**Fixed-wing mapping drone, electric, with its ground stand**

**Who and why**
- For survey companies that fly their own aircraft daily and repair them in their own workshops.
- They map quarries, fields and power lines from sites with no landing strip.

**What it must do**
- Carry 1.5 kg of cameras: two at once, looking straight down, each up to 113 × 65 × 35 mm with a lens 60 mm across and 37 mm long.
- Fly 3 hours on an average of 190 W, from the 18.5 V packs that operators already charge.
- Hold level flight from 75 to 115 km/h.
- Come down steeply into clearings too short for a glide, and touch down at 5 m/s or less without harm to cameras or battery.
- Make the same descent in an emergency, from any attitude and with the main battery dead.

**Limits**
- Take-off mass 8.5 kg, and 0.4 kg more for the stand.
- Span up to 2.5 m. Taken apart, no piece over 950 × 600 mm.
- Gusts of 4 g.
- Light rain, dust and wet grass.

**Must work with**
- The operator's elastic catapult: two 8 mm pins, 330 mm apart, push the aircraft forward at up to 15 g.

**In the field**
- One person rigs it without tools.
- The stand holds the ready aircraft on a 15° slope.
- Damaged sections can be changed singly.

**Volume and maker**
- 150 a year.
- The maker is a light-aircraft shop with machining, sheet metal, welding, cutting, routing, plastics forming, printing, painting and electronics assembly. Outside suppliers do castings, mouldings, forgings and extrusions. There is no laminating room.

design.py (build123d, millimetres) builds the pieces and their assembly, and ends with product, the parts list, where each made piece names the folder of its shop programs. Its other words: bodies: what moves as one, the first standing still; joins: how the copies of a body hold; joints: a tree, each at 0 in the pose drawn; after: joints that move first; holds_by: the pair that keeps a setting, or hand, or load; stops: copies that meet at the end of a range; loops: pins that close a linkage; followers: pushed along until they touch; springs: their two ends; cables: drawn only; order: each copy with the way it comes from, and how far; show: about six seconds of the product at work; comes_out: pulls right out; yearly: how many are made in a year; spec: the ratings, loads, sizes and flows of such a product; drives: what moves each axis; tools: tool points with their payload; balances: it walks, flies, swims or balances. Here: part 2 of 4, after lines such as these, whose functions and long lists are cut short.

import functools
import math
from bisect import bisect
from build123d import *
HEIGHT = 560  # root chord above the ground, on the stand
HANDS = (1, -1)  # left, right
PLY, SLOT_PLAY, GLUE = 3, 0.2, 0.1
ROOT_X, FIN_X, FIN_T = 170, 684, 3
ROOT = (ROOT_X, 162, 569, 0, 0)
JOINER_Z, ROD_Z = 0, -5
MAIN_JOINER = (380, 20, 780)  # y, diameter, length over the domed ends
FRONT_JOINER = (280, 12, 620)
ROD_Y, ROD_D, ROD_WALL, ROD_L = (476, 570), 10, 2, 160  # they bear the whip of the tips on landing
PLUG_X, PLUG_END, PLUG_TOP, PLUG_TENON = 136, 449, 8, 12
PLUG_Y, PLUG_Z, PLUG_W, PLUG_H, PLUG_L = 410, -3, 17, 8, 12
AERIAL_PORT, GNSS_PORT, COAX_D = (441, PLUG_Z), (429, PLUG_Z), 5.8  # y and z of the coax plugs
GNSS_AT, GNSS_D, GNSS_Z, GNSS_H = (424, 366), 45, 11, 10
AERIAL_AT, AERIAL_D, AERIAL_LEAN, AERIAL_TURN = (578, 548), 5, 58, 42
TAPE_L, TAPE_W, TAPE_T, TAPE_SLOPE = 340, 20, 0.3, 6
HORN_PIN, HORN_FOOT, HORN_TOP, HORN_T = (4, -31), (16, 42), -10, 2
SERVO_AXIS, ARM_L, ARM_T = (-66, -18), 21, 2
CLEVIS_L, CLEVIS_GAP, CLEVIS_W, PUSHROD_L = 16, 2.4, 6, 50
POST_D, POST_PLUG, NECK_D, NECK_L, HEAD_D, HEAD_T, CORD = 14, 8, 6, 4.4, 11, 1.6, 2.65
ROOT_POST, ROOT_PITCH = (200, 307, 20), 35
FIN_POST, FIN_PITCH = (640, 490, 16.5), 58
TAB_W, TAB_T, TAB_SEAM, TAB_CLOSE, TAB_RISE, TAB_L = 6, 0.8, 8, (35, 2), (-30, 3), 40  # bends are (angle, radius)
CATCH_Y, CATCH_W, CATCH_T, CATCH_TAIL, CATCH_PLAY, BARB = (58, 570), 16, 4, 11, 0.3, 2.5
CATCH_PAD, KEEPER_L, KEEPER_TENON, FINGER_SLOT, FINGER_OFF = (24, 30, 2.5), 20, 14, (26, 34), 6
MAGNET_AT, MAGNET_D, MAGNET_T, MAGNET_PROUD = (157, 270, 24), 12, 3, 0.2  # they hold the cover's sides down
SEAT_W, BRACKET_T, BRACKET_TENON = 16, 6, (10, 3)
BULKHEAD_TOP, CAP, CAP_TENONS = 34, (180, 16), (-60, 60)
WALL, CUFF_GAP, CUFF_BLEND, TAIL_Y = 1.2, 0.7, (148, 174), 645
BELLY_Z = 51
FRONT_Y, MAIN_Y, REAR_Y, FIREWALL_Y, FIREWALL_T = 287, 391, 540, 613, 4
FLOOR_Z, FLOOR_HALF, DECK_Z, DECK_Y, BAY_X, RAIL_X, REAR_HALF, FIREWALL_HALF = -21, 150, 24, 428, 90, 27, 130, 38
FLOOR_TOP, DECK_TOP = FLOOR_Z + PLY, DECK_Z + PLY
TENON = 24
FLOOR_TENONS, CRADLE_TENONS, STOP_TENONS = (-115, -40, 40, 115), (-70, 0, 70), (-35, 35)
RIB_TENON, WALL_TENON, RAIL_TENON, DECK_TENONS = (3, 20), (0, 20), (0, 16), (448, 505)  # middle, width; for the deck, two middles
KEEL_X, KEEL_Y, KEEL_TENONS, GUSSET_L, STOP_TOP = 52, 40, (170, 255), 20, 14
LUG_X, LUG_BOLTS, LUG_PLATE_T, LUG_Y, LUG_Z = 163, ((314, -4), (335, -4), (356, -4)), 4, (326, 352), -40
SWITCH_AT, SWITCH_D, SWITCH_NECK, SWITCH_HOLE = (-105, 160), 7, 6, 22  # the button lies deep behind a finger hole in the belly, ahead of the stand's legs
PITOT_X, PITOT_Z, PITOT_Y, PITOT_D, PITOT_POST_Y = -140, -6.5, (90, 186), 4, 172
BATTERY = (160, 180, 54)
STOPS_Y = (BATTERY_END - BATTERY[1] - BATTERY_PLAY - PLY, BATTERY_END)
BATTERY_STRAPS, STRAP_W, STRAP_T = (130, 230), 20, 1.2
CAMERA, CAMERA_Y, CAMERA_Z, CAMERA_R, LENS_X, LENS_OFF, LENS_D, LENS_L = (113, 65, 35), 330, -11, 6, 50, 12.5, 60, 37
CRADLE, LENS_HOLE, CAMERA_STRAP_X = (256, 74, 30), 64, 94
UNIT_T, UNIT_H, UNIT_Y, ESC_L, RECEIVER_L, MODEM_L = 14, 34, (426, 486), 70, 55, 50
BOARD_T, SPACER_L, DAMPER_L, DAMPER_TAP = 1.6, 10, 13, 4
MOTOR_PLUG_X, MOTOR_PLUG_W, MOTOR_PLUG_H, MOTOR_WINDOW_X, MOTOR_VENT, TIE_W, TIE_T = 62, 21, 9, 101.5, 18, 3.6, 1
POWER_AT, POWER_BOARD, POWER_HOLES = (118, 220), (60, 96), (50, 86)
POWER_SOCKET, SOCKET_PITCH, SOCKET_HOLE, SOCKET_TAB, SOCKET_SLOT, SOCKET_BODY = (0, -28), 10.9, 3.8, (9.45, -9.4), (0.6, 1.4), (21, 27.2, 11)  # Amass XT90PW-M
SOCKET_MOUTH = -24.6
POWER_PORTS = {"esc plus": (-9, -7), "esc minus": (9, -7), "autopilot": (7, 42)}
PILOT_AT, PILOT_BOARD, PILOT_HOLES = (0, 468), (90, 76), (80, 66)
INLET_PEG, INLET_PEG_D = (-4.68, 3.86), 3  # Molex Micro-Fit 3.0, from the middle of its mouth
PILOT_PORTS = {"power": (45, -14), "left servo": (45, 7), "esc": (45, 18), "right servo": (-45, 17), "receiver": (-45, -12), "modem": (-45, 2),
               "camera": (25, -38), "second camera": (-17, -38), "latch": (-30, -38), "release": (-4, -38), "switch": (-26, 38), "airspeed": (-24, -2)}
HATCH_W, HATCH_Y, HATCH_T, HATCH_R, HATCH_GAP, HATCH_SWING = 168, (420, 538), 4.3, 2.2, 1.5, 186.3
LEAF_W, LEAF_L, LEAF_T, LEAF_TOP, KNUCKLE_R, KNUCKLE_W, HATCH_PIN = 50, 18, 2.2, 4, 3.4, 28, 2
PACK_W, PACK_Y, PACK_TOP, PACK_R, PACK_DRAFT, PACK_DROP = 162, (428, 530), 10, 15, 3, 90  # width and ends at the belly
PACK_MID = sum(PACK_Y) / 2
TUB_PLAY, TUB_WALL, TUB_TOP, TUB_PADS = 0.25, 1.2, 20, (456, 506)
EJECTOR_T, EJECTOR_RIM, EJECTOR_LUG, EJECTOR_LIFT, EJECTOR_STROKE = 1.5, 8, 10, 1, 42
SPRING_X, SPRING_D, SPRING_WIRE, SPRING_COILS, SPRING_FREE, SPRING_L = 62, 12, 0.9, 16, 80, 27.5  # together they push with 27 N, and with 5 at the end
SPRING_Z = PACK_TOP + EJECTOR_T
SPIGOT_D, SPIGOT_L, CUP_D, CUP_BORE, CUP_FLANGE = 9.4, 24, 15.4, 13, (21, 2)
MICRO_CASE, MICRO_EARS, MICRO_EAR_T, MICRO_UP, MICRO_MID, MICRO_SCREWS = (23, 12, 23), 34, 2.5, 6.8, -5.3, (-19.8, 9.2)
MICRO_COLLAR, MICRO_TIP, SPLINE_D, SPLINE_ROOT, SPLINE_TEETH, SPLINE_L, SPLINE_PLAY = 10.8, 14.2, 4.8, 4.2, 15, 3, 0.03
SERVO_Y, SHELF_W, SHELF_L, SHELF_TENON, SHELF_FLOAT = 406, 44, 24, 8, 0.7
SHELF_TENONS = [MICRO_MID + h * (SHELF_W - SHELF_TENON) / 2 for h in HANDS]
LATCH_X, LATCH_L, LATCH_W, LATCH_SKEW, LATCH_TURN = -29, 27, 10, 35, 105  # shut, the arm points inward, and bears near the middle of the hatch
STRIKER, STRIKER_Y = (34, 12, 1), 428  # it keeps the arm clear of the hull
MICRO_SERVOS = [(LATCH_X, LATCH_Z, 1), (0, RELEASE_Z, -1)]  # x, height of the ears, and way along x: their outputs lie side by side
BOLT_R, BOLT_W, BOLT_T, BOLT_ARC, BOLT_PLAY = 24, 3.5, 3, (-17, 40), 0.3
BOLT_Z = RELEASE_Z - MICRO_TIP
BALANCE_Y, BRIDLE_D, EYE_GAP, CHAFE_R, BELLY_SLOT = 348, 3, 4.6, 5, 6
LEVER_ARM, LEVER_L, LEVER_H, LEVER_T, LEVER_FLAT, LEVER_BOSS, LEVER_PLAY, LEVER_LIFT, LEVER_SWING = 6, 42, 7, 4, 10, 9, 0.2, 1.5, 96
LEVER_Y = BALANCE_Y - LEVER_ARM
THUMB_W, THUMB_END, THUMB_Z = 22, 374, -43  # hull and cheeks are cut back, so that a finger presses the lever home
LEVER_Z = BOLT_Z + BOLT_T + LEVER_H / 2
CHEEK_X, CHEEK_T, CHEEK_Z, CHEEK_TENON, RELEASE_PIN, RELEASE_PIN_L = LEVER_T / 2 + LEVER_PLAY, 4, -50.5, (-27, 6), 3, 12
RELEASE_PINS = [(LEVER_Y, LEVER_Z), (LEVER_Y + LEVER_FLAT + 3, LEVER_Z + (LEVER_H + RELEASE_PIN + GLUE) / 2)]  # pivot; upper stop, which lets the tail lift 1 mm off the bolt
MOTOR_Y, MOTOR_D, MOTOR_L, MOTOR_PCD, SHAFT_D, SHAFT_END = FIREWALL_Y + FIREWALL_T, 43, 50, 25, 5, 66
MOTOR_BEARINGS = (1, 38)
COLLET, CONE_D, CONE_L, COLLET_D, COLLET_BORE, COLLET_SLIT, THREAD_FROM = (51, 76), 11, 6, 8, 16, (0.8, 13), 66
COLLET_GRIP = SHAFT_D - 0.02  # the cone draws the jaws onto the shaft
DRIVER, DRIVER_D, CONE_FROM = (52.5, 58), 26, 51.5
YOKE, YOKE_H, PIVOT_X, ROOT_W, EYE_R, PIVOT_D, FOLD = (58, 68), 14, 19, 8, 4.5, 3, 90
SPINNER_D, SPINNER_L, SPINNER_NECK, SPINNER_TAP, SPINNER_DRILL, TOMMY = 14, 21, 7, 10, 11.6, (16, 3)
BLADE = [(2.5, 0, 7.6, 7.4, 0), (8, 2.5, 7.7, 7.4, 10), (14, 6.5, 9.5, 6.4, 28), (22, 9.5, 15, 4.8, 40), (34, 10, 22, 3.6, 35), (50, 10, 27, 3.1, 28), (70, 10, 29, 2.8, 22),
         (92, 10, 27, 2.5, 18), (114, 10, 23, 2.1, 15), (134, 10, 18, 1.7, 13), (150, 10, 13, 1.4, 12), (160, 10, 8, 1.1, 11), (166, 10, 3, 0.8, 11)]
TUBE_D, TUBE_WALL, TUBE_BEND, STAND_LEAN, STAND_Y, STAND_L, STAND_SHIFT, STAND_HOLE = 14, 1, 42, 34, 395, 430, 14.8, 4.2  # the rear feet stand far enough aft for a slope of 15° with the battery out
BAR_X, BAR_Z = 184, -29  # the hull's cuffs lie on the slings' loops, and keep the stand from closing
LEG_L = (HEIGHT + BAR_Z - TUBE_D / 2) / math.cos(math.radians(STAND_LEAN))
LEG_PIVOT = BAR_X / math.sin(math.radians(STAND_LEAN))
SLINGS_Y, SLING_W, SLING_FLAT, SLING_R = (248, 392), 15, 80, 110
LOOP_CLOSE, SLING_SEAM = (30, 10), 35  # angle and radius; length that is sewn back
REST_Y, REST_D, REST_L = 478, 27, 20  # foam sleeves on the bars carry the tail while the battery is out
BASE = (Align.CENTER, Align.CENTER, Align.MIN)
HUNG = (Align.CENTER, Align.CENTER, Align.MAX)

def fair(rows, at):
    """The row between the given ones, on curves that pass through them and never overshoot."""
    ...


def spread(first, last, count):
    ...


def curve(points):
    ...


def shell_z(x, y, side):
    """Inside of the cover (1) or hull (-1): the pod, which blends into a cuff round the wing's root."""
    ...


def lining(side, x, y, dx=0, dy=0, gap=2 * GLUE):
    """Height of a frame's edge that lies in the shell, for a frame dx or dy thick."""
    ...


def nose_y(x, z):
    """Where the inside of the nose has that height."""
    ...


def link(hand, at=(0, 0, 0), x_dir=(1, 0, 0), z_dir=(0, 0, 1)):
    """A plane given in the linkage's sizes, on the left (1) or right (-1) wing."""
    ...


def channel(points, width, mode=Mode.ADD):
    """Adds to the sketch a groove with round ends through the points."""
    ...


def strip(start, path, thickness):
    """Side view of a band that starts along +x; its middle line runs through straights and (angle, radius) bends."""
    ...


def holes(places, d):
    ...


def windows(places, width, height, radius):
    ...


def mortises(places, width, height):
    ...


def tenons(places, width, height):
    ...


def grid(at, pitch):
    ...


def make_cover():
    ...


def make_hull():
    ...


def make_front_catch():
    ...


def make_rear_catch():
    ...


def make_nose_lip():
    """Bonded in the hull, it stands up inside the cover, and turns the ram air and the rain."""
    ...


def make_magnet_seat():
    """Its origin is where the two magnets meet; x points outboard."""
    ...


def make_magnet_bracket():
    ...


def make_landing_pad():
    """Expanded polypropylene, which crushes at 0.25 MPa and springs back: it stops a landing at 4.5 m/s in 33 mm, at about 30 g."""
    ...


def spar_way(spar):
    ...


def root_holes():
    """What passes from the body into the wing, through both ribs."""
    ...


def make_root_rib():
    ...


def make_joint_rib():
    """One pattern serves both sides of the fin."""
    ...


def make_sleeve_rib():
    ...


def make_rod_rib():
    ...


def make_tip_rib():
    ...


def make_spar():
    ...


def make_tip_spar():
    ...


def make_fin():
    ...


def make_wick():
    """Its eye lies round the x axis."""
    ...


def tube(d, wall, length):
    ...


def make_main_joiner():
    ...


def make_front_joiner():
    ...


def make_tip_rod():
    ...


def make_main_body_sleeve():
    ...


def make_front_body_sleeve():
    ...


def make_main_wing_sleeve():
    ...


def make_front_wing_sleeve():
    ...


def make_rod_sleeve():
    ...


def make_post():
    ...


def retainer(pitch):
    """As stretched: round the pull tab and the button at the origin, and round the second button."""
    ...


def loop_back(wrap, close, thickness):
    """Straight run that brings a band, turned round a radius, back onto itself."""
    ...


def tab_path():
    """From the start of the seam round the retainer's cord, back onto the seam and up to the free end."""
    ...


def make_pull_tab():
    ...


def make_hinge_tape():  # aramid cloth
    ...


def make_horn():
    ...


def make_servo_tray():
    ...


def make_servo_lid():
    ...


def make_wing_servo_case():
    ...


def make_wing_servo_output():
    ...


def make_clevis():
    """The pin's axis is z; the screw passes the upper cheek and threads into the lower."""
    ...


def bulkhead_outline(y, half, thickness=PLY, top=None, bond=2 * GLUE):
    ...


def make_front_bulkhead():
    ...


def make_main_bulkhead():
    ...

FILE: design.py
def make_bulkhead_cap():
    with BuildPart() as cap:
        with BuildSketch():
            RectangleRounded(*CAP, 6)
            mortises([(x, 0) for x in CAP_TENONS], TENON, PLY)
        extrude(amount=PLY)
    return cap.part


def motor_screws():
    return [(loc.position.X, loc.position.Y) for loc in PolarLocations(MOTOR_PCD / 2, 4, 45).local_locations]


def make_rear_bulkhead():
    with BuildPart() as bulkhead:
        with BuildSketch():
            bulkhead_outline(REAR_Y, REAR_HALF, top=DECK_Z)
            mortises([(h * (BAY_X + PLY / 2), WALL_TENON[0]) for h in HANDS], PLY, WALL_TENON[1])
            mortises([(h * (RAIL_X + PLY / 2), RAIL_TENON[0]) for h in HANDS], PLY, RAIL_TENON[1])
            windows([(MOTOR_WINDOW_X, 0)], MOTOR_PLUG_H + 2, MOTOR_PLUG_W + 2, 1.5)  # the controller's socket passes it
            windows([(MOTOR_PLUG_X + PLUG_L / 2, s * (MOTOR_PLUG_W / 2 + 1.25)) for s in (1, -1)], TIE_W + 1, 2.5, 0.5)
            holes(motor_screws(), 8)  # for the driver
            windows([(h * 118, 0) for h in HANDS], 12, 16, 4)
        extrude(amount=PLY)
    return bulkhead.part


def make_firewall():
    with BuildPart() as firewall:
        with BuildSketch():
            bulkhead_outline(FIREWALL_Y, FIREWALL_HALF, FIREWALL_T, bond=GLUE)
            mortises([(h * (RAIL_X + PLY / 2), RAIL_TENON[0]) for h in HANDS], PLY, RAIL_TENON[1])
            holes(motor_screws(), 3.4)  # 25 mm motor pattern, M3
            holes([(0, 0)], 12)
            windows([(MOTOR_VENT, 0)], MOTOR_PLUG_H + 1, MOTOR_PLUG_W + 1.5, 1.5)  # the motor's plug passes it
            windows([(-MOTOR_VENT, 0)], 7, 14, 3)
            windows([(0, h * MOTOR_VENT) for h in HANDS], 14, 7, 3)
        extrude(amount=FIREWALL_T)
    return firewall.part


def lengthwise_outline(x, first, last, count):
    places = [first + (last - first) * (1 - math.cos(turn)) / 2 for turn in spread(0, math.pi, count)]
    upper, lower = ([(y, lining(side, x, y, dx=PLY)) for y in places] for side in (1, -1))
    add(Face(Wire([Edge.make_spline(lower), Edge.make_line(lower[-1], upper[-1]), Edge.make_spline(upper), Edge.make_line(upper[0], lower[0])])))


def make_body_rib():
    with BuildPart() as rib:
        with BuildSketch():
            lengthwise_outline(ROOT_X - PLY, ROOT[1] + 2, ROOT[2] - 4, 21)
            root_holes()
            holes(LUG_BOLTS, 4.5)
            mortises([(y + PLY / 2, RIB_TENON[0]) for y in (FRONT_Y, MAIN_Y)], PLY, RIB_TENON[1])
            for y, d, _ in (MAIN_JOINER, FRONT_JOINER):  # each sleeve lies against its bulkhead
                mortises([(y + d / 2, JOINER_Z)], 4, d * 0.6)
            mortises([(MAGNET_AT[1], MAGNET_AT[2] - BRACKET_T / 2)], *BRACKET_TENON)
            windows([(230, 3)], 56, 22, 10)
        extrude(amount=PLY)
    return rib.part


def make_plug_panel():
    with BuildPart() as panel:
        with BuildSketch():
            lengthwise_outline(PLUG_X, MAIN_Y + PLY, PLUG_END, 5)
            with Locations((MAIN_Y, PLUG_TOP)):
                Rectangle(100, 60, align=(Align.MIN, Align.MIN), mode=Mode.SUBTRACT)
            tenons([(MAIN_Y + PLY / 2, PLUG_Z)], PLY, PLUG_TENON)
            mortises([(PLUG_Y, PLUG_Z)], PLUG_W, PLUG_H)
            holes([GNSS_PORT, AERIAL_PORT], COAX_D + 2 * GLUE)
        extrude(amount=PLY)
    return panel.part


def make_bay_wall():
    with BuildPart() as wall:
        with BuildSketch():
            lengthwise_outline(BAY_X, MAIN_Y + PLY, REAR_Y, 11)
            with Locations((MAIN_Y, DECK_Z)):
                Rectangle(200, 60, align=(Align.MIN, Align.MIN), mode=Mode.SUBTRACT)
            tenons([(y + PLY / 2, WALL_TENON[0]) for y in (MAIN_Y, REAR_Y)], PLY, WALL_TENON[1])
            tenons([(y, DECK_Z + PLY / 2) for y in DECK_TENONS], TENON, PLY)
            windows([(y, s * (UNIT_H / 2 + 1.25)) for y in UNIT_Y for s in (1, -1)], STRAP_W + 2, 2.5, 0.5)
        extrude(amount=PLY)
    return wall.part


def make_motor_rail():
    with BuildPart() as rail:
        with BuildSketch():
            lengthwise_outline(RAIL_X, REAR_Y + PLY, FIREWALL_Y, 7)
            tenons([(REAR_Y + PLY / 2, RAIL_TENON[0])], PLY, RAIL_TENON[1])
            tenons([(FIREWALL_Y + FIREWALL_T / 2, RAIL_TENON[0])], FIREWALL_T, RAIL_TENON[1])
            mortises([(CATCH_Y[1] + KEEPER_L / 2, FLOOR_Z + PLY / 2)], KEEPER_TENON, PLY)
            windows([(576, 2)], 48, 24, 10)
        extrude(amount=PLY)
    return rail.part


def make_battery_floor():
    with BuildPart() as floor:
        with BuildSketch():
            with BuildLine():
                edge = Spline(*[(x, nose_y(x, FLOOR_Z) + 4 * GLUE) for x in spread(-FLOOR_HALF, FLOOR_HALF, 31)])
                Polyline(edge @ 0, (-FLOOR_HALF, FRONT_Y), (FLOOR_HALF, FRONT_Y), edge @ 1)
            make_face()
            tenons([(x, FRONT_Y + PLY / 2) for x in FLOOR_TENONS], TENON, PLY)
            mortises([(x, y + PLY / 2) for x in STOP_TENONS for y in STOPS_Y], TENON, PLY)
            windows([(h * (BATTERY[0] / 2 + 1.25), y) for h in HANDS for y in BATTERY_STRAPS], 2.5, STRAP_W + 2, 0.5)
            mortises([(h * (KEEL_X + PLY / 2), y) for h in HANDS for y in KEEL_TENONS], PLY, TENON)
            mortises([(h * (KEEL_X + PLY / 2), STOPS_Y[0] - GUSSET_L / 2) for h in HANDS], PLY, GUSSET_L)
            windows([(0, 180)], 76, 60, 12)
            windows([(0, CATCH_Y[0] + 9)], CATCH_W + 8, 18, 2)
            windows([(0, 33)], 48, 22, 10)
            holes([SWITCH_AT], SWITCH_D + SLOT_PLAY)
            windows([(-116, 232)], 40, 64, 12)
            holes(grid(POWER_AT, POWER_HOLES), 3.4)
            mortises([(PITOT_X, PITOT_POST_Y)], 6, 8)
        extrude(amount=PLY)
    return floor.part


def make_battery_stop():
    with BuildPart() as stop:
        with BuildSketch():
            Polygon((-64, FLOOR_TOP), (64, FLOOR_TOP), (58, STOP_TOP), (-58, STOP_TOP), align=None)
            tenons([(x, FLOOR_Z + PLY / 2) for x in STOP_TENONS], TENON, PLY)
            windows([(0, -2)], 80, 12, 5)
        extrude(amount=PLY)
    return stop.part


def make_keel():
    """Joins the battery floor to the belly; its gusset backs the front stop."""
    with BuildPart() as keel:
        with BuildSketch():
            lengthwise_outline(KEEL_X, KEEL_Y, FRONT_Y, 15)
            with Locations((0, FLOOR_Z)):
                Rectangle(2 * FRONT_Y, 150, align=(Align.MIN, Align.MIN), mode=Mode.SUBTRACT)
            tenons([(y, FLOOR_Z + PLY / 2) for y in KEEL_TENONS], TENON, PLY)
            Polygon((STOPS_Y[0] - GUSSET_L, FLOOR_Z), (STOPS_Y[0], FLOOR_Z), (STOPS_Y[0], STOP_TOP), (STOPS_Y[0] - 4, STOP_TOP), (STOPS_Y[0] - GUSSET_L, FLOOR_TOP), align=None)
            windows([(y, FLOOR_Z) for y in BATTERY_STRAPS], STRAP_W + 2, 5, 1)
        extrude(amount=PLY)
    return keel.part


def make_keeper():
    with BuildPart() as keeper:
        with BuildSketch():
            Rectangle(2 * RAIL_X, KEEPER_L)
            tenons([(0, 0)], 2 * (RAIL_X + PLY), KEEPER_TENON)
        extrude(amount=PLY)
    return keeper.part


def make_camera_floor():
    with BuildPart() as floor:
        with BuildSketch():
            with Locations((0, FRONT_Y + PLY)):
                Rectangle(2 * FLOOR_HALF - 12, MAIN_Y - FRONT_Y - PLY, align=(Align.CENTER, Align.MIN))
            tenons([(x, FRONT_Y + PLY / 2) for x in CRADLE_TENONS], TENON, PLY)
            tenons([(x, MAIN_Y + PLY / 2) for x in FLOOR_TENONS], TENON, PLY)
            holes([(h * LENS_X, CAMERA_Y) for h in HANDS], LENS_HOLE)
            windows([(h * CAMERA_STRAP_X, CAMERA_Y + s * (CRADLE[1] / 2 + 2)) for h in HANDS for s in (1, -1)], STRAP_W + 2, 4, 0.5)
        extrude(amount=PLY)
    return floor.part


def shelf_z(ears):
    return ears - MICRO_EAR_T - PLY


def make_servo_shelf():
    """A micro servo hangs in it, output down, at the origin; its tenons float, and it is bonded with the servo and the bolt in place, which sets its height."""
    front = MAIN_Y + PLY - SERVO_Y
    with BuildPart() as shelf:
        with BuildSketch():
            with Locations((MICRO_MID, front)):
                Rectangle(SHELF_W, SHELF_L, align=(Align.CENTER, Align.MIN))
            tenons([(x, front - PLY / 2) for x in SHELF_TENONS], SHELF_TENON, PLY)
            windows([(MICRO_MID, 0)], MICRO_CASE[0] + 0.4, MICRO_CASE[1] + 0.4, 0.5)
            holes([(x, 0) for x in MICRO_SCREWS], 2.2)
        extrude(amount=PLY)
    return shelf.part


def make_deck():
    with BuildPart() as deck:
        with BuildSketch() as plan:
            with Locations((0, DECK_Y)):
                Rectangle(2 * (BAY_X + PLY), REAR_Y + PLY - DECK_Y, align=(Align.CENTER, Align.MIN))
            chamfer(plan.vertices().group_by(Axis.Y)[-1], 10)
            mortises([(h * (BAY_X + PLY / 2), y) for h in HANDS for y in DECK_TENONS], PLY, TENON)
            holes(grid(PILOT_AT, PILOT_HOLES), 3.4)
            holes([(h * SPRING_X, PACK_MID) for h in HANDS], CUP_D + SLOT_PLAY)
            windows([PILOT_AT], 56, 56, 12)  # the autopilot's supercapacitors hang through it
        extrude(amount=PLY)
    return deck.part


def make_launch_lug():
    """Below the hull, the hook for the catapult's carriage; on top, the finger for the root retainer."""
    finger, top, neck = ROOT_POST[1], ROOT_POST[2], 2.4
    with BuildPart() as lug:
        with BuildSketch() as side:
            Polygon((finger - neck, -11), (LUG_Y[0], -13), (LUG_Y[0], -24), (LUG_Y[0] + 12, LUG_Z), (LUG_Y[1], LUG_Z), (LUG_Y[1], LUG_Z + 6), (LUG_Y[1] - 10, LUG_Z + 6), (LUG_Y[1] - 10, -24),
                    (LUG_Y[1], -24), (LUG_Y[1], -13), (LUG_BOLTS[-1][0] + 8, -11), (LUG_BOLTS[-1][0] + 8, 6), (finger + 8, 9), (finger + neck, top - 2), (finger + neck, top + NECK_L), (finger + 4, top + NECK_L), (finger + 4, top + 6),
                    (finger - 4, top + 6), (finger - 4, top + NECK_L), (finger - neck, top + NECK_L), align=None)
            fillet([v for v in side.vertices() if v.Y < -5 or v.X > LUG_Y[1] - 1], 2.5)
            holes(LUG_BOLTS, 4.5)
        extrude(amount=LUG_PLATE_T)
    return lug.part


def make_pitot_post():
    with BuildPart() as post:
        with Locations((0, 0, FLOOR_TOP - PITOT_Z)):
            Box(10, 14, PITOT_Z - FLOOR_TOP + 5, align=BASE)
            Box(6, 8, PLY, align=HUNG)
        fillet(post.edges().filter_by(Axis.Y).group_by(Axis.Z)[-1], 4)
        Cylinder(PITOT_D / 2 + GLUE, 14, rotation=(90, 0, 0), mode=Mode.SUBTRACT)
    return post.part


def cradle_pockets():
    with BuildSketch() as pockets:
        with Locations(*[(h * (LENS_X + LENS_OFF), 0) for h in HANDS]):
            RectangleRounded(CAMERA[0], CAMERA[1], CAMERA_R)
    return pockets.sketch


def make_camera_cradle():
    with BuildPart() as cradle:
        Box(*CRADLE, align=BASE)
        extrude(Pos(0, 0, CAMERA_Z - FLOOR_TOP) * cradle_pockets(), amount=CRADLE[2], mode=Mode.SUBTRACT)
        with Locations(*[(h * LENS_X, 0) for h in HANDS]):
            Cylinder(LENS_D / 2 + 1, CRADLE[2], align=BASE, mode=Mode.SUBTRACT)
    return cradle.part


def board(size, pitch):
    with BuildSketch() as outline:
        RectangleRounded(*size, 3)
        holes(grid((0, 0), pitch), 3.2)
    return outline.sketch


def socket_pins():
    return [(s * SOCKET_PITCH / 2, 0) for s in (-1, 1)]


def socket_tabs():
    return [(s * SOCKET_TAB[0], SOCKET_TAB[1]) for s in (-1, 1)]


def make_power_board():
    with BuildPart() as part:
        extrude(board(POWER_BOARD, POWER_HOLES), amount=BOARD_T)
        with BuildSketch():
            with Locations(POWER_SOCKET):
                with Locations(*socket_pins()):
                    Circle(SOCKET_HOLE / 2)
                with Locations(*socket_tabs()):
                    SlotOverall(*SOCKET_SLOT[::-1], rotation=90)
        extrude(amount=BOARD_T, mode=Mode.SUBTRACT)
        with Locations(POWER_PORTS["esc plus"], POWER_PORTS["esc minus"]):
            Hole(1.8)
    return part.part


def make_autopilot_board():
    with BuildPart() as part:
        extrude(board(PILOT_BOARD, PILOT_HOLES), amount=BOARD_T)
        with Locations(PILOT_PORTS["power"]):
            with Locations(*[(INLET_PEG[0], s * INLET_PEG[1]) for s in (1, -1)]):
                Hole(INLET_PEG_D / 2)
    return part.part


# ---------------------------------------------------------------- parachute hatch and release

def hatch_hinge():
    """The hinge's axis is x, under the skin at the hatch's rear edge; y runs aft along the skin."""
    y = HATCH_Y[1] - HATCH_GAP / 2
    front, rear = (Vector(0, y + run, shell_z(0, y + run, -1)) for run in (-LEAF_L / 2, LEAF_L / 2))
    up = Vector(1, 0, 0).cross((rear - front).normalized())
    return Plane((front + rear) / 2 - up * (WALL + LEAF_TOP + 3 * GLUE), (1, 0, 0), up)


def leaf(way):
    with Locations((way * (KNUCKLE_R + 0.5), LEAF_TOP)):
        Rectangle(LEAF_L - KNUCKLE_R, LEAF_T, align=(Align.MIN if way > 0 else Align.MAX, Align.MAX))


def knuckle(way, bore):
    Circle(KNUCKLE_R)
    Polygon((0, 0), (way * 6, LEAF_TOP - LEAF_T), (way * 6, LEAF_TOP), (way * 1.5, LEAF_TOP), align=None)
    holes([(0, 0)], bore)


def make_hull_leaf():
    with BuildPart() as part:
        with BuildSketch(Plane.YZ):
            knuckle(1, HATCH_PIN + GLUE)
        extrude(amount=LEAF_W / 2, both=True)
        Box(KNUCKLE_W + 0.6, 20, 20, mode=Mode.SUBTRACT)
        with BuildSketch(Plane.YZ):
            leaf(1)
        extrude(amount=LEAF_W / 2, both=True)
    return part.part


def make_hatch_leaf():
    with BuildPart() as part:
        with BuildSketch(Plane.YZ):
            knuckle(-1, HATCH_PIN + 0.4)
        extrude(amount=KNUCKLE_W / 2, both=True)
        with BuildSketch(Plane.YZ):
            leaf(-1)
        extrude(amount=LEAF_W / 2, both=True)
    return part.part


def spline_corners(play=0):
    """The 15-tooth output spline of a micro servo."""
    return [tuple(Vector((SPLINE_ROOT if k % 2 else SPLINE_D) / 2 + play, 0).rotate(Axis.Z, 180 * k / SPLINE_TEETH))[:2] for k in range(2 * SPLINE_TEETH)]


def make_striker():
    with BuildPart() as striker:
        with BuildSketch():
            RectangleRounded(*STRIKER[:2], 3)
        extrude(amount=STRIKER[2])
    return striker.part


def make_latch_arm():
    with BuildPart() as arm:
        with BuildSketch():
            channel([(0, 0), (0, LATCH_L - LATCH_W / 2)], LATCH_W)
            Polygon(*spline_corners(SPLINE_PLAY), align=None, mode=Mode.SUBTRACT)
        extrude(amount=SPLINE_L)
    return arm.part


def make_release_bolt():
    """Its curved finger passes through both cheeks, under the lever's tail; the cheeks, not the servo, bear the load."""
    with BuildPart() as bolt:
        with BuildSketch():
            with BuildLine(mode=Mode.PRIVATE):
                finger = CenterArc((0, 0), BOLT_R, BOLT_ARC[0] - 90, BOLT_ARC[1] - BOLT_ARC[0])
            SlotArc(finger, BOLT_W)
            channel([(0, 0), tuple(Vector(0, -BOLT_R + 0.5).rotate(Axis.Z, BOLT_ARC[1]))[:2]], 6)
            Circle(5.5)
            Polygon(*spline_corners(SPLINE_PLAY), align=None, mode=Mode.SUBTRACT)
        extrude(amount=BOLT_T)
    return bolt.part


def make_release_lever():
    """A seventh of the bridle's pull reaches its tail; once that is let go, the eye slides off."""
    with BuildPart() as lever:
        with BuildSketch() as side:
            Polygon((0, -LEVER_H / 2), (LEVER_L, -LEVER_H / 2), (LEVER_L, 0), (LEVER_FLAT, LEVER_H / 2), (0, LEVER_H / 2), align=None)
            fillet(side.vertices().group_by(Axis.X)[-1], 1)
            Circle(LEVER_BOSS / 2)
            holes([(0, 0)], RELEASE_PIN + 2 * GLUE)
        extrude(amount=LEVER_T)
    return lever.part


def make_release_cheek():
    """Two of them bridge the main bulkheads, with the lever between them."""
    front, window, eye, crown = FRONT_Y + PLY, SERVO_Y - BOLT_R + 0.5, BALANCE_Y + 0.4, LEVER_Z + (LEVER_H + BRIDLE_D) / 2
    notch = (eye - EYE_GAP / 2, eye + EYE_GAP / 2)
    with BuildPart() as cheek:
        with BuildSketch() as side:
            Polygon((front, FLOOR_Z), (front, FLOOR_Z - 11), (LEVER_Y - 8, CHEEK_Z), (notch[0], CHEEK_Z), (notch[0], crown), (notch[1], crown), (notch[1], THUMB_Z), (THUMB_END - 3, THUMB_Z),
                    (THUMB_END + 2, CHEEK_Z), (MAIN_Y - 3, CHEEK_Z), (MAIN_Y - 3, FLOOR_Z - 18), (MAIN_Y, FLOOR_Z - 15), (MAIN_Y, FLOOR_Z), align=None)
            fillet(side.vertices().group_by(Axis.Y)[0], 2)
            fillet(side.vertices().filter_by_position(Axis.Y, THUMB_Z - GLUE, THUMB_Z + GLUE), CHAFE_R)  # the bridle bends over it as the canopy opens
            holes([(eye, crown)], EYE_GAP)
            tenons([(y + PLY / 2, CHEEK_TENON[0]) for y in (FRONT_Y, MAIN_Y)], PLY, CHEEK_TENON[1])
            holes(RELEASE_PINS, RELEASE_PIN + GLUE)
            windows([(window, BOLT_Z + (BOLT_T + BOLT_PLAY) / 2)], BOLT_W + 1.6, BOLT_T + 2 * BOLT_PLAY, 0.3)
        extrude(amount=CHEEK_T)
    return cheek.part

def pack_plan(z, out=0):
    """The pack's drafted outline at that height, so far outside it."""
    out -= (z + BELLY_Z) * math.tan(math.radians(PACK_DRAFT))
    with BuildSketch(Plane.XY.offset(z)) as plan:
        with Locations((0, PACK_MID)):
            RectangleRounded(PACK_W + 2 * out, PACK_Y[1] - PACK_Y[0] + 2 * out, PACK_R + out)
    return plan.sketch


def below_pack(gap):
    with BuildSketch(Plane.YZ) as below:
        with BuildLine():
            bed = Spline(*[(y, shell_z(PACK_W / 2, y, -1) + HATCH_T - WALL + gap) for y in spread(PACK_Y[0] - 4, PACK_Y[1] + 4, 6)])
            Polyline(bed @ 0, (PACK_Y[0] - 4, -80), (PACK_Y[1] + 4, -80), bed @ 1)
        make_face()
    return below.sketch


def make_parachute():
    """The canopy and its lines, packed in their bag, with the pilot chute lowest."""
    with BuildPart() as pack:
        extrude(pack_plan(-BELLY_Z), amount=BELLY_Z + PACK_TOP, taper=PACK_DRAFT)
        fillet(pack.edges().group_by(Axis.Z)[-1], 5)
        extrude(below_pack(0), amount=PACK_W, both=True, mode=Mode.SUBTRACT)
    return pack.part


def make_parachute_tub():
    """Smooth, drafted walls keep the bag from snagging on the frames; two slots guide and stop the ejector."""
    with BuildPart() as tub:
        extrude(pack_plan(-BELLY_Z, TUB_PLAY + TUB_WALL), amount=BELLY_Z + PACK_TOP, taper=PACK_DRAFT)
        extrude(tub.faces().sort_by(Axis.Z)[-1], amount=TUB_TOP - PACK_TOP)
        with Locations(*[(0, y, z) for y in TUB_PADS for z in (0, -24)]):
            Box(2 * (BAY_X - GLUE), 12, 3)
        extrude(pack_plan(-BELLY_Z, TUB_PLAY), amount=BELLY_Z + PACK_TOP, taper=PACK_DRAFT, mode=Mode.SUBTRACT)
        extrude(pack_plan(PACK_TOP, TUB_PLAY), amount=TUB_TOP, mode=Mode.SUBTRACT)
        extrude(below_pack(1), amount=PACK_W, both=True, mode=Mode.SUBTRACT)
        with Locations((0, PACK_MID, PACK_TOP - EJECTOR_STROKE)):
            Box(2 * BAY_X, EJECTOR_LUG + 2 * TUB_PLAY, EJECTOR_STROKE + TUB_TOP, align=BASE, mode=Mode.SUBTRACT)
        with BuildSketch(Plane.XZ.offset(-PACK_Y[0])):  # way for the bridle
            with Locations((0, -BELLY_Z)):
                SlotOverall(24, 10, rotation=90)
        extrude(amount=4, both=True, mode=Mode.SUBTRACT)
    return tub.part


def make_ejector_plate():
    """Two springs throw it down as the latch opens: it pushes the hatch open and the pack into the airstream, whatever the attitude."""
    with BuildPart() as plate:
        extrude(pack_plan(PACK_TOP), amount=EJECTOR_RIM)
        with Locations((0, PACK_MID, PACK_TOP)):
            Box(PACK_W + 6, EJECTOR_LUG, EJECTOR_RIM, align=BASE)
        extrude(pack_plan(SPRING_Z, -TUB_WALL), amount=EJECTOR_RIM, mode=Mode.SUBTRACT)
        with Locations(*[(0, PACK_MID + s * CUP_D, SPRING_Z) for s in (1, -1)]):
            Box(PACK_W - 8, TUB_WALL, EJECTOR_RIM - EJECTOR_T, align=BASE)
        with Locations(*[(h * SPRING_X, PACK_MID, SPRING_Z) for h in HANDS]):
            Cylinder(SPIGOT_D / 2, SPIGOT_L, align=BASE)
        chamfer(plate.edges().group_by(Axis.Z)[-1], 2)
    return plate.part


def make_spring_cup():
    """Its flange bears under the deck; its mouth is the ejector's upper stop."""
    with BuildPart() as cup:
        with Locations((0, 0, SPRING_Z + EJECTOR_LIFT)):
            Cylinder(CUP_D / 2, SPRING_L - EJECTOR_LIFT + TUB_WALL, align=BASE)
        with Locations((0, 0, DECK_Z)):
            Cylinder(CUP_FLANGE[0] / 2, CUP_FLANGE[1], align=HUNG)
        with Locations((0, 0, SPRING_Z)):
            Cylinder(CUP_BORE / 2, SPRING_L, align=BASE, mode=Mode.SUBTRACT)
    return cup.part


def make_ejector_spring():
    return tube(SPRING_D, SPRING_WIRE, SPRING_L)


def make_micro_servo_case():
    with BuildPart() as case:
        with Locations((MICRO_MID, 0, MICRO_UP)):
            Box(*MICRO_CASE, align=HUNG)
        fillet(case.edges().filter_by(Axis.Z), 0.6)
        with BuildSketch():
            with Locations((MICRO_MID, 0)):
                RectangleRounded(MICRO_EARS, MICRO_CASE[1], 1)
            holes([(x, 0) for x in MICRO_SCREWS], 2.3)
        extrude(amount=MICRO_EAR_T)
        Cylinder(5.8, MICRO_COLLAR, align=BASE)
        with Locations((-6.6, 0)):
            Cylinder(2.8, MICRO_COLLAR, align=BASE)
        with Locations((0, 0, MICRO_COLLAR)):
            Hole(3.05, 4)
    return case.part


def make_micro_servo_output():
    with BuildPart() as output:
        with BuildSketch(Plane.XY.offset(MICRO_TIP - SPLINE_L)):
            Polygon(*spline_corners(), align=None)
        extrude(amount=SPLINE_L - 0.1)
        with Locations((0, 0, MICRO_TIP - SPLINE_L)):
            Cylinder(3, MICRO_TIP - SPLINE_L - MICRO_COLLAR + 3.9, align=HUNG)
        with Locations((0, 0, MICRO_TIP)):
            Hole(1, 5)
    return output.part


# ---------------------------------------------------------------- motor and folding propeller

def make_motor_base():
    with BuildPart() as base:
        with BuildSketch():
            Circle(MOTOR_D / 2 - 1)
            with PolarLocations(MOTOR_D / 2 - 2, 4):
                Circle(6, mode=Mode.SUBTRACT)
            holes(motor_screws(), 3)
        extrude(amount=5)
        Cylinder(8, MOTOR_BEARINGS[1] + 4, align=BASE)
        Hole(5)
        with Locations((0, 0, MOTOR_BEARINGS[0] - 1), (0, 0, MOTOR_BEARINGS[1])):
            Cylinder(6.5, 5, align=BASE, mode=Mode.SUBTRACT)
    return base.part


def make_motor_stator():
    with BuildPart() as stator:
        with Locations((0, 0, 25)):
            Cylinder(17.5, 30)
            Cylinder(16, 37)
            Cylinder(8, 37, mode=Mode.SUBTRACT)
            with PolarLocations(15, 12):
                Box(9, 1.4, 37, mode=Mode.SUBTRACT)
    return stator.part


def make_motor_bell():
    with BuildPart() as bell:
        with Locations((0, 0, 6)):
            Cylinder(MOTOR_D / 2, MOTOR_L - 6, align=BASE)
            chamfer(bell.edges().group_by(Axis.Z)[-1], 2)
            Cylinder(18, MOTOR_L - 10, align=BASE, mode=Mode.SUBTRACT)
        with PolarLocations(13, 6):
            Hole(3.5)
        Cylinder(SHAFT_D / 2, SHAFT_END, align=BASE)
        chamfer(bell.edges().group_by(Axis.Z)[-1], 0.4)
    return bell.part


def make_bearing_outer():
    return tube(13, 2.6, 4)


def make_bearing_inner():
    return tube(7.6, 1.3, 4)


def turned(profile):
    """Revolves (radius, z) corners about z."""
    with BuildPart() as part:
        with BuildSketch(Plane.XZ):
            Polygon(*profile, align=None)
        revolve(axis=Axis.Z)
    return part.part


def cone_r(z):
    return CONE_D / 2 - (CONE_D - COLLET_D) / 2 * (z - CONE_FROM) / CONE_L


SHANK_R = COLLET_D / 2
COLLET_PROFILE = [(CONE_D / 2, COLLET[0]), (CONE_D / 2, CONE_FROM), (SHANK_R, CONE_FROM + CONE_L), (SHANK_R, COLLET[1] - 0.7), (SHANK_R - 0.7, COLLET[1])]
DRIVER_PROFILE = [(DRIVER_D / 2 - 0.5, DRIVER[0]), (DRIVER_D / 2, DRIVER[0] + 0.5), (DRIVER_D / 2, DRIVER[1] - 2), (DRIVER_D / 2 - 2, DRIVER[1])]
DRIVER_BORE = [(cone_r(DRIVER[0]), DRIVER[0]), (cone_r(DRIVER[1] - 1), DRIVER[1] - 1), (cone_r(DRIVER[1] - 1), DRIVER[1])]


def make_collet():
    with BuildPart() as collet:
        add(turned([(0, COLLET[0]), *COLLET_PROFILE, (0, COLLET[1])]))
        with Locations((0, 0, COLLET[0])):
            Cylinder(COLLET_GRIP / 2, COLLET_BORE, align=BASE, mode=Mode.SUBTRACT)
            Box(2 * CONE_D, *COLLET_SLIT, align=BASE, mode=Mode.SUBTRACT)
    return collet.part


def make_prop_driver():
    return turned([*DRIVER_PROFILE, *DRIVER_BORE[::-1]])


def make_yoke():
    """Lies with the shaft along y and the blades' pivots along z."""
    with BuildPart() as yoke:
        with BuildSketch():
            SlotCenterToCenter(2 * PIVOT_X, YOKE[1] - YOKE[0])
            holes([(h * PIVOT_X, 0) for h in HANDS], PIVOT_D + 0.1)
        extrude(amount=YOKE_H / 2, both=True)
        with Locations(*[(h * (PIVOT_X - EYE_R + 10), 0) for h in HANDS]):
            Box(20, 20, ROOT_W, mode=Mode.SUBTRACT)
        Cylinder(SHANK_R + 0.05, 20, rotation=(90, 0, 0), mode=Mode.SUBTRACT)
    return yoke.part


def spinner_flank():
    """The ogive as (radius, z): an arc from the neck through a middle point to the flat of the tip."""
    return [(SPINNER_D / 2, SPINNER_NECK), (5.6, 14.6), (1.5, SPINNER_L)]


def make_spinner():
    with BuildPart() as spinner:
        with BuildSketch(Plane.XZ):
            with BuildLine():
                flank = ThreePointArc(*spinner_flank())
                Polyline(flank @ 0, (SPINNER_D / 2, 0), (SHANK_R, 0), (SHANK_R, SPINNER_TAP), (SHANK_R - 0.5, SPINNER_TAP), (SHANK_R - 0.5, SPINNER_DRILL), (0, SPINNER_DRILL + 2.1), (0, SPINNER_L), flank @ 1)
            make_face()
        revolve(axis=Axis.Z)
        with Locations((0, 0, TOMMY[0])):
            Cylinder(TOMMY[1] / 2, SPINNER_D, rotation=(0, 90, 0), mode=Mode.SUBTRACT)
    return spinner.part


def make_blade():
    """Pivot along z, radius along x; the root's two flats meet the yoke, open and folded."""
    with BuildPart() as blade:
        sections = []
        for x, forward, chord, thick, pitch in (fair([(math.sqrt(row[0]), *row) for row in BLADE], s) for s in spread(math.sqrt(BLADE[0][0]), math.sqrt(BLADE[-1][0]), 24)):
            oval = [Vector(x, thick / 2 * math.sin(t), chord / 2 * math.cos(t)).rotate(Axis.X, -pitch) - Vector(0, forward, 0) for t in spread(0, 2 * math.pi, 13)]
            sections.append(Wire([curve(oval[:7]), curve(oval[6:])]))
        add(Solid.make_loft(sections))
        with BuildSketch():
            Circle(EYE_R)
            Rectangle(EYE_R, EYE_R - 1, align=(Align.MAX, Align.MAX))
            Rectangle(EYE_R - 1, EYE_R, align=(Align.MIN, Align.MIN))
        extrude(amount=ROOT_W / 2 - 0.1, both=True)
        Hole(PIVOT_D / 2 + 0.05)
    return blade.part


# ---------------------------------------------------------------- stand

def make_stand_frame():
    with BuildPart() as frame:
        with BuildLine():
            path = FilletPolyline((-STAND_L / 2, -LEG_L), (-STAND_L / 2, 0), (STAND_L / 2, 0), (STAND_L / 2, -LEG_L), radius=TUBE_BEND)
        with BuildSketch(Plane(path @ 0, z_dir=path % 0)):
            Circle(TUBE_D / 2)
            Circle(TUBE_D / 2 - TUBE_WALL, mode=Mode.SUBTRACT)
        sweep(path=path)
        with Locations((0, -LEG_PIVOT)):
            Cylinder(STAND_HOLE / 2, 2 * STAND_L, rotation=(0, 90, 0), mode=Mode.SUBTRACT)
    return frame.part


SLING_Z = -BELLY_Z - WALL - STRAP_T / 2


def sling_path():
    """From the middle of the belly round the bilge, up to the stand's bar, round it and back onto itself."""
    wrap = (TUBE_D + STRAP_T) / 2 + 0.02
    run, drop = BAR_X - SLING_FLAT, SLING_Z + SLING_R - BAR_Z
    rise = math.degrees(math.asin((SLING_R + wrap) / math.hypot(run, drop)) - math.atan2(drop, run))
    return [SLING_FLAT, (rise, SLING_R), math.sqrt(run**2 + drop**2 - (SLING_R + wrap) ** 2), (-180 - LOOP_CLOSE[0], wrap), loop_back(wrap, LOOP_CLOSE, STRAP_T), LOOP_CLOSE, SLING_SEAM]


def make_sling():
    with BuildPart() as sling:
        extrude(strip((0, 0), sling_path(), STRAP_T), amount=SLING_W / 2, both=True)
        mirror(about=Plane.YZ)
    return sling.part


def make_stand_rest():
    return tube(REST_D, (REST_D - TUBE_D) / 2 + 0.2, REST_L)


def end_plug(d, wall=TUBE_WALL):
    """A domed plug for a tube: a foot of the stand, or the nose that leads a joiner into its sleeve."""
    with BuildPart() as plug:
        Sphere(d / 2)
        split(bisect_by=Plane.XY, keep=Keep.BOTTOM)
        Cylinder(d / 2 - wall - 1, 12, align=BASE)
        with Locations(*[(0, 0, z) for z in (2, 5.5, 9)]):  # ribs, as pressed in
            Cylinder(d / 2 - wall + 0.045, 1.5, align=BASE)
    return plug.part


# ---------------------------------------------------------------- bought units

def block(length, width, height, radius):
    with BuildPart() as part:
        Box(length, width, height, align=BASE)
        fillet(part.edges(), radius)
    return part.part


def make_battery():
    return block(*BATTERY, 5)


def camera_body():
    with BuildSketch() as plan:
        with Locations((LENS_OFF, 0)):
            RectangleRounded(CAMERA[0], CAMERA[1], CAMERA_R)
    return plan.sketch


def make_camera():
    with BuildPart() as camera:
        extrude(camera_body(), amount=CAMERA[2])
        chamfer(camera.edges().group_by(Axis.Z)[-1], 1.5)
        Cylinder(LENS_D / 2, LENS_L, align=HUNG)
        with Locations((0, 0, -LENS_L)):
            Cone(LENS_D / 2 - 5, 14, 5, align=BASE, mode=Mode.SUBTRACT)
    return camera.part


def make_multispectral_camera():
    with BuildPart() as camera:
        extrude(camera_body(), amount=CAMERA[2])
        Cylinder(LENS_D / 2, LENS_L - 12, align=HUNG)
        with PolarLocations(18, 5):
            Cylinder(8, LENS_L, align=HUNG)
    return camera.part


def make_speed_controller():
    with BuildPart() as controller:
        add(block(UNIT_H, ESC_L, UNIT_T, 1.5))
        with Locations((0, 0, UNIT_T)):
            with GridLocations(4, 0, 7, 1):
                Box(2, ESC_L, 3, align=HUNG, mode=Mode.SUBTRACT)
    return controller.part


def make_receiver():
    return block(UNIT_H, RECEIVER_L, UNIT_T, 1.5)


def make_modem():
    return block(UNIT_H, MODEM_L, UNIT_T, 1.5)


def strap(width, height):
    """A closed hook-and-loop strap round a load of that width and height."""
    with BuildPart() as band:
        with BuildSketch():
            RectangleRounded(width + 2 * STRAP_T, height + 2 * STRAP_T, STRAP_T + 0.1)
            RectangleRounded(width, height, 0.1, mode=Mode.SUBTRACT)
        extrude(amount=STRAP_W / 2, both=True)
    return band.part


def make_battery_strap():
    return strap(BATTERY[0], BATTERY[2] + PLY)


def make_unit_strap():
    return strap(UNIT_T + PLY, UNIT_H)


def make_camera_strap():
    """Round a camera, the cradle and the floor; it is laced through the floor before the frame is bonded in."""
    side = [(CRADLE[1] / 2, FLOOR_Z), (CRADLE[1] / 2, FLOOR_TOP + CRADLE[2]), (CAMERA[1] / 2, CAMERA_Z + CAMERA[2])]
    with BuildPart() as band:
        with BuildSketch():
            load = Polygon(*side, *[(-y, z) for y, z in side[::-1]], align=None)
            offset(amount=STRAP_T)
            add(load, mode=Mode.SUBTRACT)
        extrude(amount=STRAP_W / 2, both=True)
    return band.part


def make_cable_tie():
    with BuildPart() as tie:
        with BuildSketch():
            RectangleRounded(MOTOR_PLUG_H + PLY + 2 * TIE_T, MOTOR_PLUG_W + 2 * TIE_T, TIE_T + 0.1)
            RectangleRounded(MOTOR_PLUG_H + PLY, MOTOR_PLUG_W, 0.1, mode=Mode.SUBTRACT)
        extrude(amount=TIE_W / 2, both=True)
        with Locations(((MOTOR_PLUG_H + PLY) / 2 + 2, 6, 0)):
            Box(4, 6, 6)
    return tie.part


def make_gnss_antenna():
    with BuildPart() as antenna:
        Cylinder(GNSS_D / 2, GNSS_H, align=BASE)
        fillet(antenna.edges().group_by(Axis.Z)[-1], 1)
    return antenna.part


def make_aerial():
    with BuildPart() as aerial:
        Cylinder(AERIAL_D / 2, 16, align=HUNG)
        Sphere(2)
        Cylinder(0.9, 46, rotation=(0, AERIAL_LEAN, 0), align=BASE)
    return aerial.part


def make_pitot():
    with BuildPart() as pitot:
        add(tube(PITOT_D, 1.2, PITOT_Y[1] - PITOT_Y[0]))
        chamfer(pitot.edges().filter_by(GeomType.CIRCLE).group_by(Axis.Z)[0].sort_by(SortBy.RADIUS)[-1], 0.8)
    return pitot.part


def make_safety_switch():
    with BuildPart() as switch:
        Cylinder(4.75, 14, align=HUNG)
        Cylinder(SWITCH_D / 2, SWITCH_NECK, align=BASE)
        Cylinder(2, SWITCH_NECK + 4, align=BASE)
    return switch.part


def hexagon(d, flats, height):
    """A nut or spacer, tapped through."""
    with BuildPart() as nut:
        with BuildSketch():
            RegularPolygon(flats / 2, 6, major_radius=False)
            holes([(0, 0)], d)
        extrude(amount=height)
    return nut.part


def make_switch_nut():
    return hexagon(SWITCH_D, 10, 2)


def keyed(width, height):
    """A plug's outline, with two corners cut so that it goes in one way only."""
    with BuildSketch() as outline:
        Rectangle(width, height)
        chamfer(outline.vertices().group_by(Axis.X)[0], height / 4)
    return outline.sketch


def keyed_socket(width, height):
    with BuildPart() as socket:
        Box(width, height, PLUG_L, align=HUNG)
        extrude(keyed(width - 2.6, height - 2.2), amount=-6.5, mode=Mode.SUBTRACT)
    return socket.part


def keyed_plug(width, height):
    with BuildPart() as plug:
        Box(width, height, PLUG_L - 2, align=BASE)
        extrude(keyed(width - 2.56, height - 2.16), amount=-6)
    return plug.part


def make_coax_socket():
    with BuildPart() as socket:
        Cylinder(COAX_D / 2, PLUG_L, align=HUNG)
        Cylinder(1.85, 4.5, align=HUNG, mode=Mode.SUBTRACT)
    return socket.part


def make_coax_plug():
    with BuildPart() as plug:
        Cylinder(COAX_D / 2, PLUG_L - 2, align=BASE)
        Cylinder(1.87, 4, align=HUNG)
        chamfer(plug.edges().group_by(Axis.Z)[0], 0.4)
    return plug.part


def make_battery_socket():
    with BuildPart() as socket:
        with Locations((0, SOCKET_MOUTH, 0)):
            Box(*SOCKET_BODY, align=(Align.CENTER, Align.MIN, Align.MIN))
        extrude(Plane.XZ.offset(-SOCKET_MOUTH) * Pos(0, SOCKET_BODY[2] / 2) * keyed(19, 8.4), amount=-11, mode=Mode.SUBTRACT)
        with Locations(*socket_pins()):
            Cylinder(SOCKET_HOLE / 2 - 0.1, BOARD_T + 2, align=HUNG)
        with Locations(*socket_tabs()):
            Box(0.4, 0.9, BOARD_T + 1, align=HUNG)
    return socket.part


def make_battery_plug():
    with BuildPart() as plug:
        Box(SOCKET_BODY[0], SOCKET_BODY[2], 16, align=BASE)
        extrude(keyed(19.04, 8.44), amount=-10.5)
    return plug.part


def make_standoff():
    return hexagon(3, 5.5, SPACER_L)


def make_damper():
    with BuildPart() as damper:
        Cylinder(4, DAMPER_L, align=BASE)
        with Locations((0, 0, 0), (0, 0, DAMPER_L)):
            Cylinder(1.5, 2 * DAMPER_TAP, mode=Mode.SUBTRACT)
    return damper.part


def screw(d, length, head_d, head_h, key):
    """A socket screw; without a key size, a pan head with a cross recess."""
    with BuildPart() as part:
        Cylinder(head_d / 2, head_h, align=BASE)
        fillet(part.edges().group_by(Axis.Z)[-1], head_h * (0.1 if key and head_h >= d else 0.6))
        Cylinder(d / 2, length, align=HUNG)
        chamfer(part.edges().group_by(Axis.Z)[0], d * 0.12)
        with BuildSketch(Plane.XY.offset(head_h)):
            if key:
                RegularPolygon(key / 2, 6, major_radius=False)
            else:
                Rectangle(d, d / 4)
                Rectangle(d / 4, d)
        extrude(amount=-0.55 * head_h, mode=Mode.SUBTRACT)
    return part.part


def lock_nut(d, flats, body, height):
    with BuildPart() as nut:
        with BuildSketch():
            RegularPolygon(flats / 2, 6, major_radius=False)
        extrude(amount=body)
        Cylinder(flats * 0.47, height, align=BASE)
        Hole(d / 2)
    return nut.part


def rod(d, length, align):
    with BuildPart() as part:
        Cylinder(d / 2, length, align=align)
        chamfer(part.edges().filter_by(GeomType.CIRCLE), 0.2)
    return part.part


# ---------------------------------------------------------------- places

X, Y, Z = Vector(1, 0, 0), Vector(0, 1, 0), Vector(0, 0, 1)
AIR = Pos(0, 0, HEIGHT)


def put(at, z_dir=Z, x_dir=None):
    if x_dir is None:
        x_dir = Y if abs(Vector(z_dir).X) > 0.5 else X
    return AIR * Plane(at, x_dir, z_dir).location


def on(plane):
    return AIR * plane.location


def athwart(y, thickness=PLY):
    """A bulkhead with its front face at y."""
    return put((0, y + thickness, 0), -Y, X)


def lengthwise(hand, x, thickness=PLY):
    """A rib with its inboard face at x."""
    return put((x if hand > 0 else -x - thickness, 0, 0), X, Y)


def outward(hand, x, y, z, way=1):
    return put((hand * x, y, z), X * hand * way, Y)


def world(at):
    return [round(v, 3) for v in Vector(at) + Z * HEIGHT]


def vector(way):
    return [round(v, 5) for v in Vector(way)]


ARM_PIN = Vector(0, SERVO_AXIS[0], SERVO_AXIS[1] - ARM_L)
ROD_WAY = (Vector(0, *HORN_PIN) - ARM_PIN).normalized()
ROD_PINS = [(tuple(ARM_PIN), tuple(ROD_WAY)), ((0, *HORN_PIN), tuple(-ROD_WAY))]
DRIVE = put((0, MOTOR_Y, 0), Y, X)
LATCH, RELEASE = (put((x, SERVO_Y, z), -Z, X * way) for x, z, way in MICRO_SERVOS)
COAX = [(1, AERIAL_PORT), (-1, AERIAL_PORT), (-1, GNSS_PORT)]
MOTOR_PLUG = put((MOTOR_PLUG_X, REAR_Y + PLY + MOTOR_PLUG_H / 2, 0), -X, Z)
PLUG_FACE = PLUG_X + PLY
POWER_TOP, PILOT_TOP = FLOOR_TOP + SPACER_L + BOARD_T, DECK_TOP + DAMPER_L + BOARD_T
SOCKET_AT = Vector(POWER_AT[0] + POWER_SOCKET[0], POWER_AT[1] + POWER_SOCKET[1], POWER_TOP)
STAND_PIVOT_Z = BAR_Z - LEG_PIVOT * math.cos(math.radians(STAND_LEAN))
STAND = [put((h * BAR_X, STAND_Y - h * STAND_SHIFT / 2, BAR_Z), (X * h).rotate(Axis.Y, h * STAND_LEAN), Y * h) for h in HANDS]
STAND_ENDS = [(STAND_Y + s * STAND_L / 2, s) for s in (-1, 1)]
STAND_GRIP = STAND_SHIFT / 2 + TUBE_D / 2


def tape_plane(hand):
    return link(hand, z_dir=(0, math.sin(math.radians(TAPE_SLOPE)), math.cos(math.radians(TAPE_SLOPE))))


def along_spar(hand, spar):
    return Vector(hand * spar_way(spar).X, spar_way(spar).Y)


def spar_place(hand, spar):
    way = along_spar(hand, spar)
    return put((hand * spar[0][0], spar[0][1], spar[2]), way, Z.cross(way) * hand)


def tab_place(hand, post, way):
    start = NECK_D / 2 + TAB_T + CORD / 2 + tab_path()[0]
    return put((hand * (post[0] + way * start), post[1], post[2]), Z.cross(X * hand * way), -X * hand * way)


if __name__ == "__main__":
    main_sleeve, front_sleeve = make_main_wing_sleeve(), make_front_wing_sleeve()
    body_rib, root_rib, joint_rib, spar, fin, wick = make_body_rib(), make_root_rib(), make_joint_rib(), make_spar(), make_fin(), make_wick()
    tip_spar, sleeve_rib, inner_rod_rib, tip_rib, plug_panel, cap = make_tip_spar(), make_sleeve_rib(), make_rod_rib(), make_tip_rib(), make_plug_panel(), make_bulkhead_cap()
    main_nose, front_nose, rod_nose, magnet = end_plug(MAIN_JOINER[1]), end_plug(FRONT_JOINER[1]), end_plug(ROD_D, ROD_WALL), rod(MAGNET_D, MAGNET_T, BASE)
    magnet_seat, magnet_bracket, spring_cup, spring, camera_strap = make_magnet_seat(), make_magnet_bracket(), make_spring_cup(), make_ejector_spring(), make_camera_strap()
    bay_wall, motor_rail, launch_lug, post, pull_tab = make_bay_wall(), make_motor_rail(), make_launch_lug(), make_post(), make_pull_tab()
    rod_sleeve, tip_rod, tray, lid, horn, tape = make_rod_sleeve(), make_tip_rod(), make_servo_tray(), make_servo_lid(), make_horn(), make_hinge_tape()
    root_retainer, fin_retainer, battery_stop, keel, shelf = retainer(ROOT_PITCH), retainer(FIN_PITCH), make_battery_stop(), make_keel(), make_servo_shelf()
    cheek, release_pin, coax_socket, coax_plug = make_release_cheek(), rod(RELEASE_PIN, RELEASE_PIN_L, BASE), make_coax_socket(), make_coax_plug()
    servo_case, servo_output, clevis = make_wing_servo_case(), make_wing_servo_output(), make_clevis()
    micro_case, micro_output, blade, aerial = make_micro_servo_case(), make_micro_servo_output(), make_blade(), make_aerial()
    stand_frame, sling, rest, foot = make_stand_frame(), make_sling(), make_stand_rest(), end_plug(TUBE_D)
    battery_strap, unit_strap, standoff, damper = make_battery_strap(), make_unit_strap(), make_standoff(), make_damper()
    root_socket, root_plug, outer_ring, inner_ring = keyed_socket(PLUG_W, PLUG_H), keyed_plug(PLUG_W, PLUG_H), make_bearing_outer(), make_bearing_inner()
    tapping, m2x4, m3x6, m3x8, m3x20 = screw(2.2, 6.5, 4.2, 1.8, 0), screw(2, 4, 4, 1.6, 0), screw(3, 6, 5.6, 2.4, 0), screw(3, 8, 5.5, 3, 2.5), screw(3, 20, 5.5, 3, 2.5)
    m3x5, m3x10, m4x16, m4x35 = screw(3, 5, 5.6, 2.4, 0), screw(3, 10, 5.7, 1.65, 2), screw(4, 16, 7.6, 2.2, 2.5), screw(4, 35, 7, 4, 3)
    m2x8, m2_nut, m2_washer = screw(2, 8, 3.8, 2, 1.5), hexagon(2, 4, 1.6), tube(5, 1.4, 0.3)
    m3_nut, m4_nut, m4_washer, pushrod = lock_nut(3, 5.5, 2.4, 4), lock_nut(4, 7, 3.2, 5), tube(9, 2.35, 0.8), rod(2, PUSHROD_L, HUNG)
    rod_gap = (Vector(0, *HORN_PIN) - ARM_PIN).length - PUSHROD_L

    assembly = Compound(children=[
        AIR * make_hull(),  # Hull-1
        AIR * make_cover(),  # Cover-1
        put((0, CATCH_Y[0], FLOOR_Z), Z, -X) * make_front_catch(),  # Front catch-1
        put((0, CATCH_Y[1], FLOOR_Z)) * make_rear_catch(),  # Rear catch-1
        AIR * make_landing_pad(),  # Landing pad-1
        AIR * make_nose_lip(),  # Nose lip-1
        *[put((h * MAGNET_AT[0], *MAGNET_AT[1:]), Z, X * h) * magnet_seat for h in HANDS],  # Magnet seat
        *[put((h * MAGNET_AT[0], *MAGNET_AT[1:]), Z, X * h) * magnet_bracket for h in HANDS],  # Magnet bracket
        *[put((h * MAGNET_AT[0], *MAGNET_AT[1:]), way) * magnet for way in (Z, -Z) for h in HANDS],  # Magnet
        put((0, CATCH_Y[1] + KEEPER_L / 2, FLOOR_Z)) * make_keeper(),  # Keeper-1
        athwart(FRONT_Y) * make_front_bulkhead(),  # Front bulkhead-1
        athwart(MAIN_Y) * make_main_bulkhead(),  # Main bulkhead-1
        *[put((0, y + PLY / 2, BULKHEAD_TOP)) * cap for y in (FRONT_Y, MAIN_Y)],  # Bulkhead cap
        athwart(REAR_Y) * make_rear_bulkhead(),  # Rear bulkhead-1
        athwart(FIREWALL_Y, FIREWALL_T) * make_firewall(),  # Firewall-1
        *[athwart(y) * battery_stop for y in STOPS_Y],  # Battery stop
        put((0, 0, FLOOR_Z)) * make_battery_floor(),  # Battery floor-1
        put((0, 0, FLOOR_Z)) * make_camera_floor(),  # Camera floor-1
        *[put((x, SERVO_Y, shelf_z(z) + (1 - way) * PLY / 2), Z * way, X * way) * shelf for x, z, way in MICRO_SERVOS],  # Servo shelf
        *[lengthwise(h, KEEL_X) * keel for h in HANDS],  # Keel
        put((0, 0, DECK_Z)) * make_deck(),  # Deck-1
        *[lengthwise(h, ROOT_X - PLY) * body_rib for h in HANDS],  # Body rib
        *[lengthwise(h, BAY_X) * bay_wall for h in HANDS],  # Bay wall
        *[lengthwise(h, RAIL_X) * motor_rail for h in HANDS],  # Motor rail
        *[lengthwise(h, LUG_X, LUG_PLATE_T) * launch_lug for h in HANDS],  # Launch lug
        *[outward(h, ROOT_X, y, z) * m4x16 for h in HANDS for y, z in LUG_BOLTS],  # Lug screw
        *[outward(h, LUG_X, y, z, -1) * m4_nut for h in HANDS for y, z in LUG_BOLTS],  # Lug nut
        outward(1, -ROOT_X, MAIN_JOINER[0], JOINER_Z) * make_main_body_sleeve(),  # Main body sleeve-1
        outward(1, -ROOT_X, FRONT_JOINER[0], JOINER_Z) * make_front_body_sleeve(),  # Front body sleeve-1
        outward(1, (MAIN_JOINER[1] - MAIN_JOINER[2]) / 2, MAIN_JOINER[0], JOINER_Z) * make_main_joiner(),  # Main joiner-1
        outward(1, (FRONT_JOINER[1] - FRONT_JOINER[2]) / 2, FRONT_JOINER[0], JOINER_Z) * make_front_joiner(),  # Front joiner-1
        *[outward(h, (MAIN_JOINER[2] - MAIN_JOINER[1]) / 2, MAIN_JOINER[0], JOINER_Z, -1) * main_nose for h in HANDS],  # Main joiner nose
        *[outward(h, (FRONT_JOINER[2] - FRONT_JOINER[1]) / 2, FRONT_JOINER[0], JOINER_Z, -1) * front_nose for h in HANDS],  # Front joiner nose
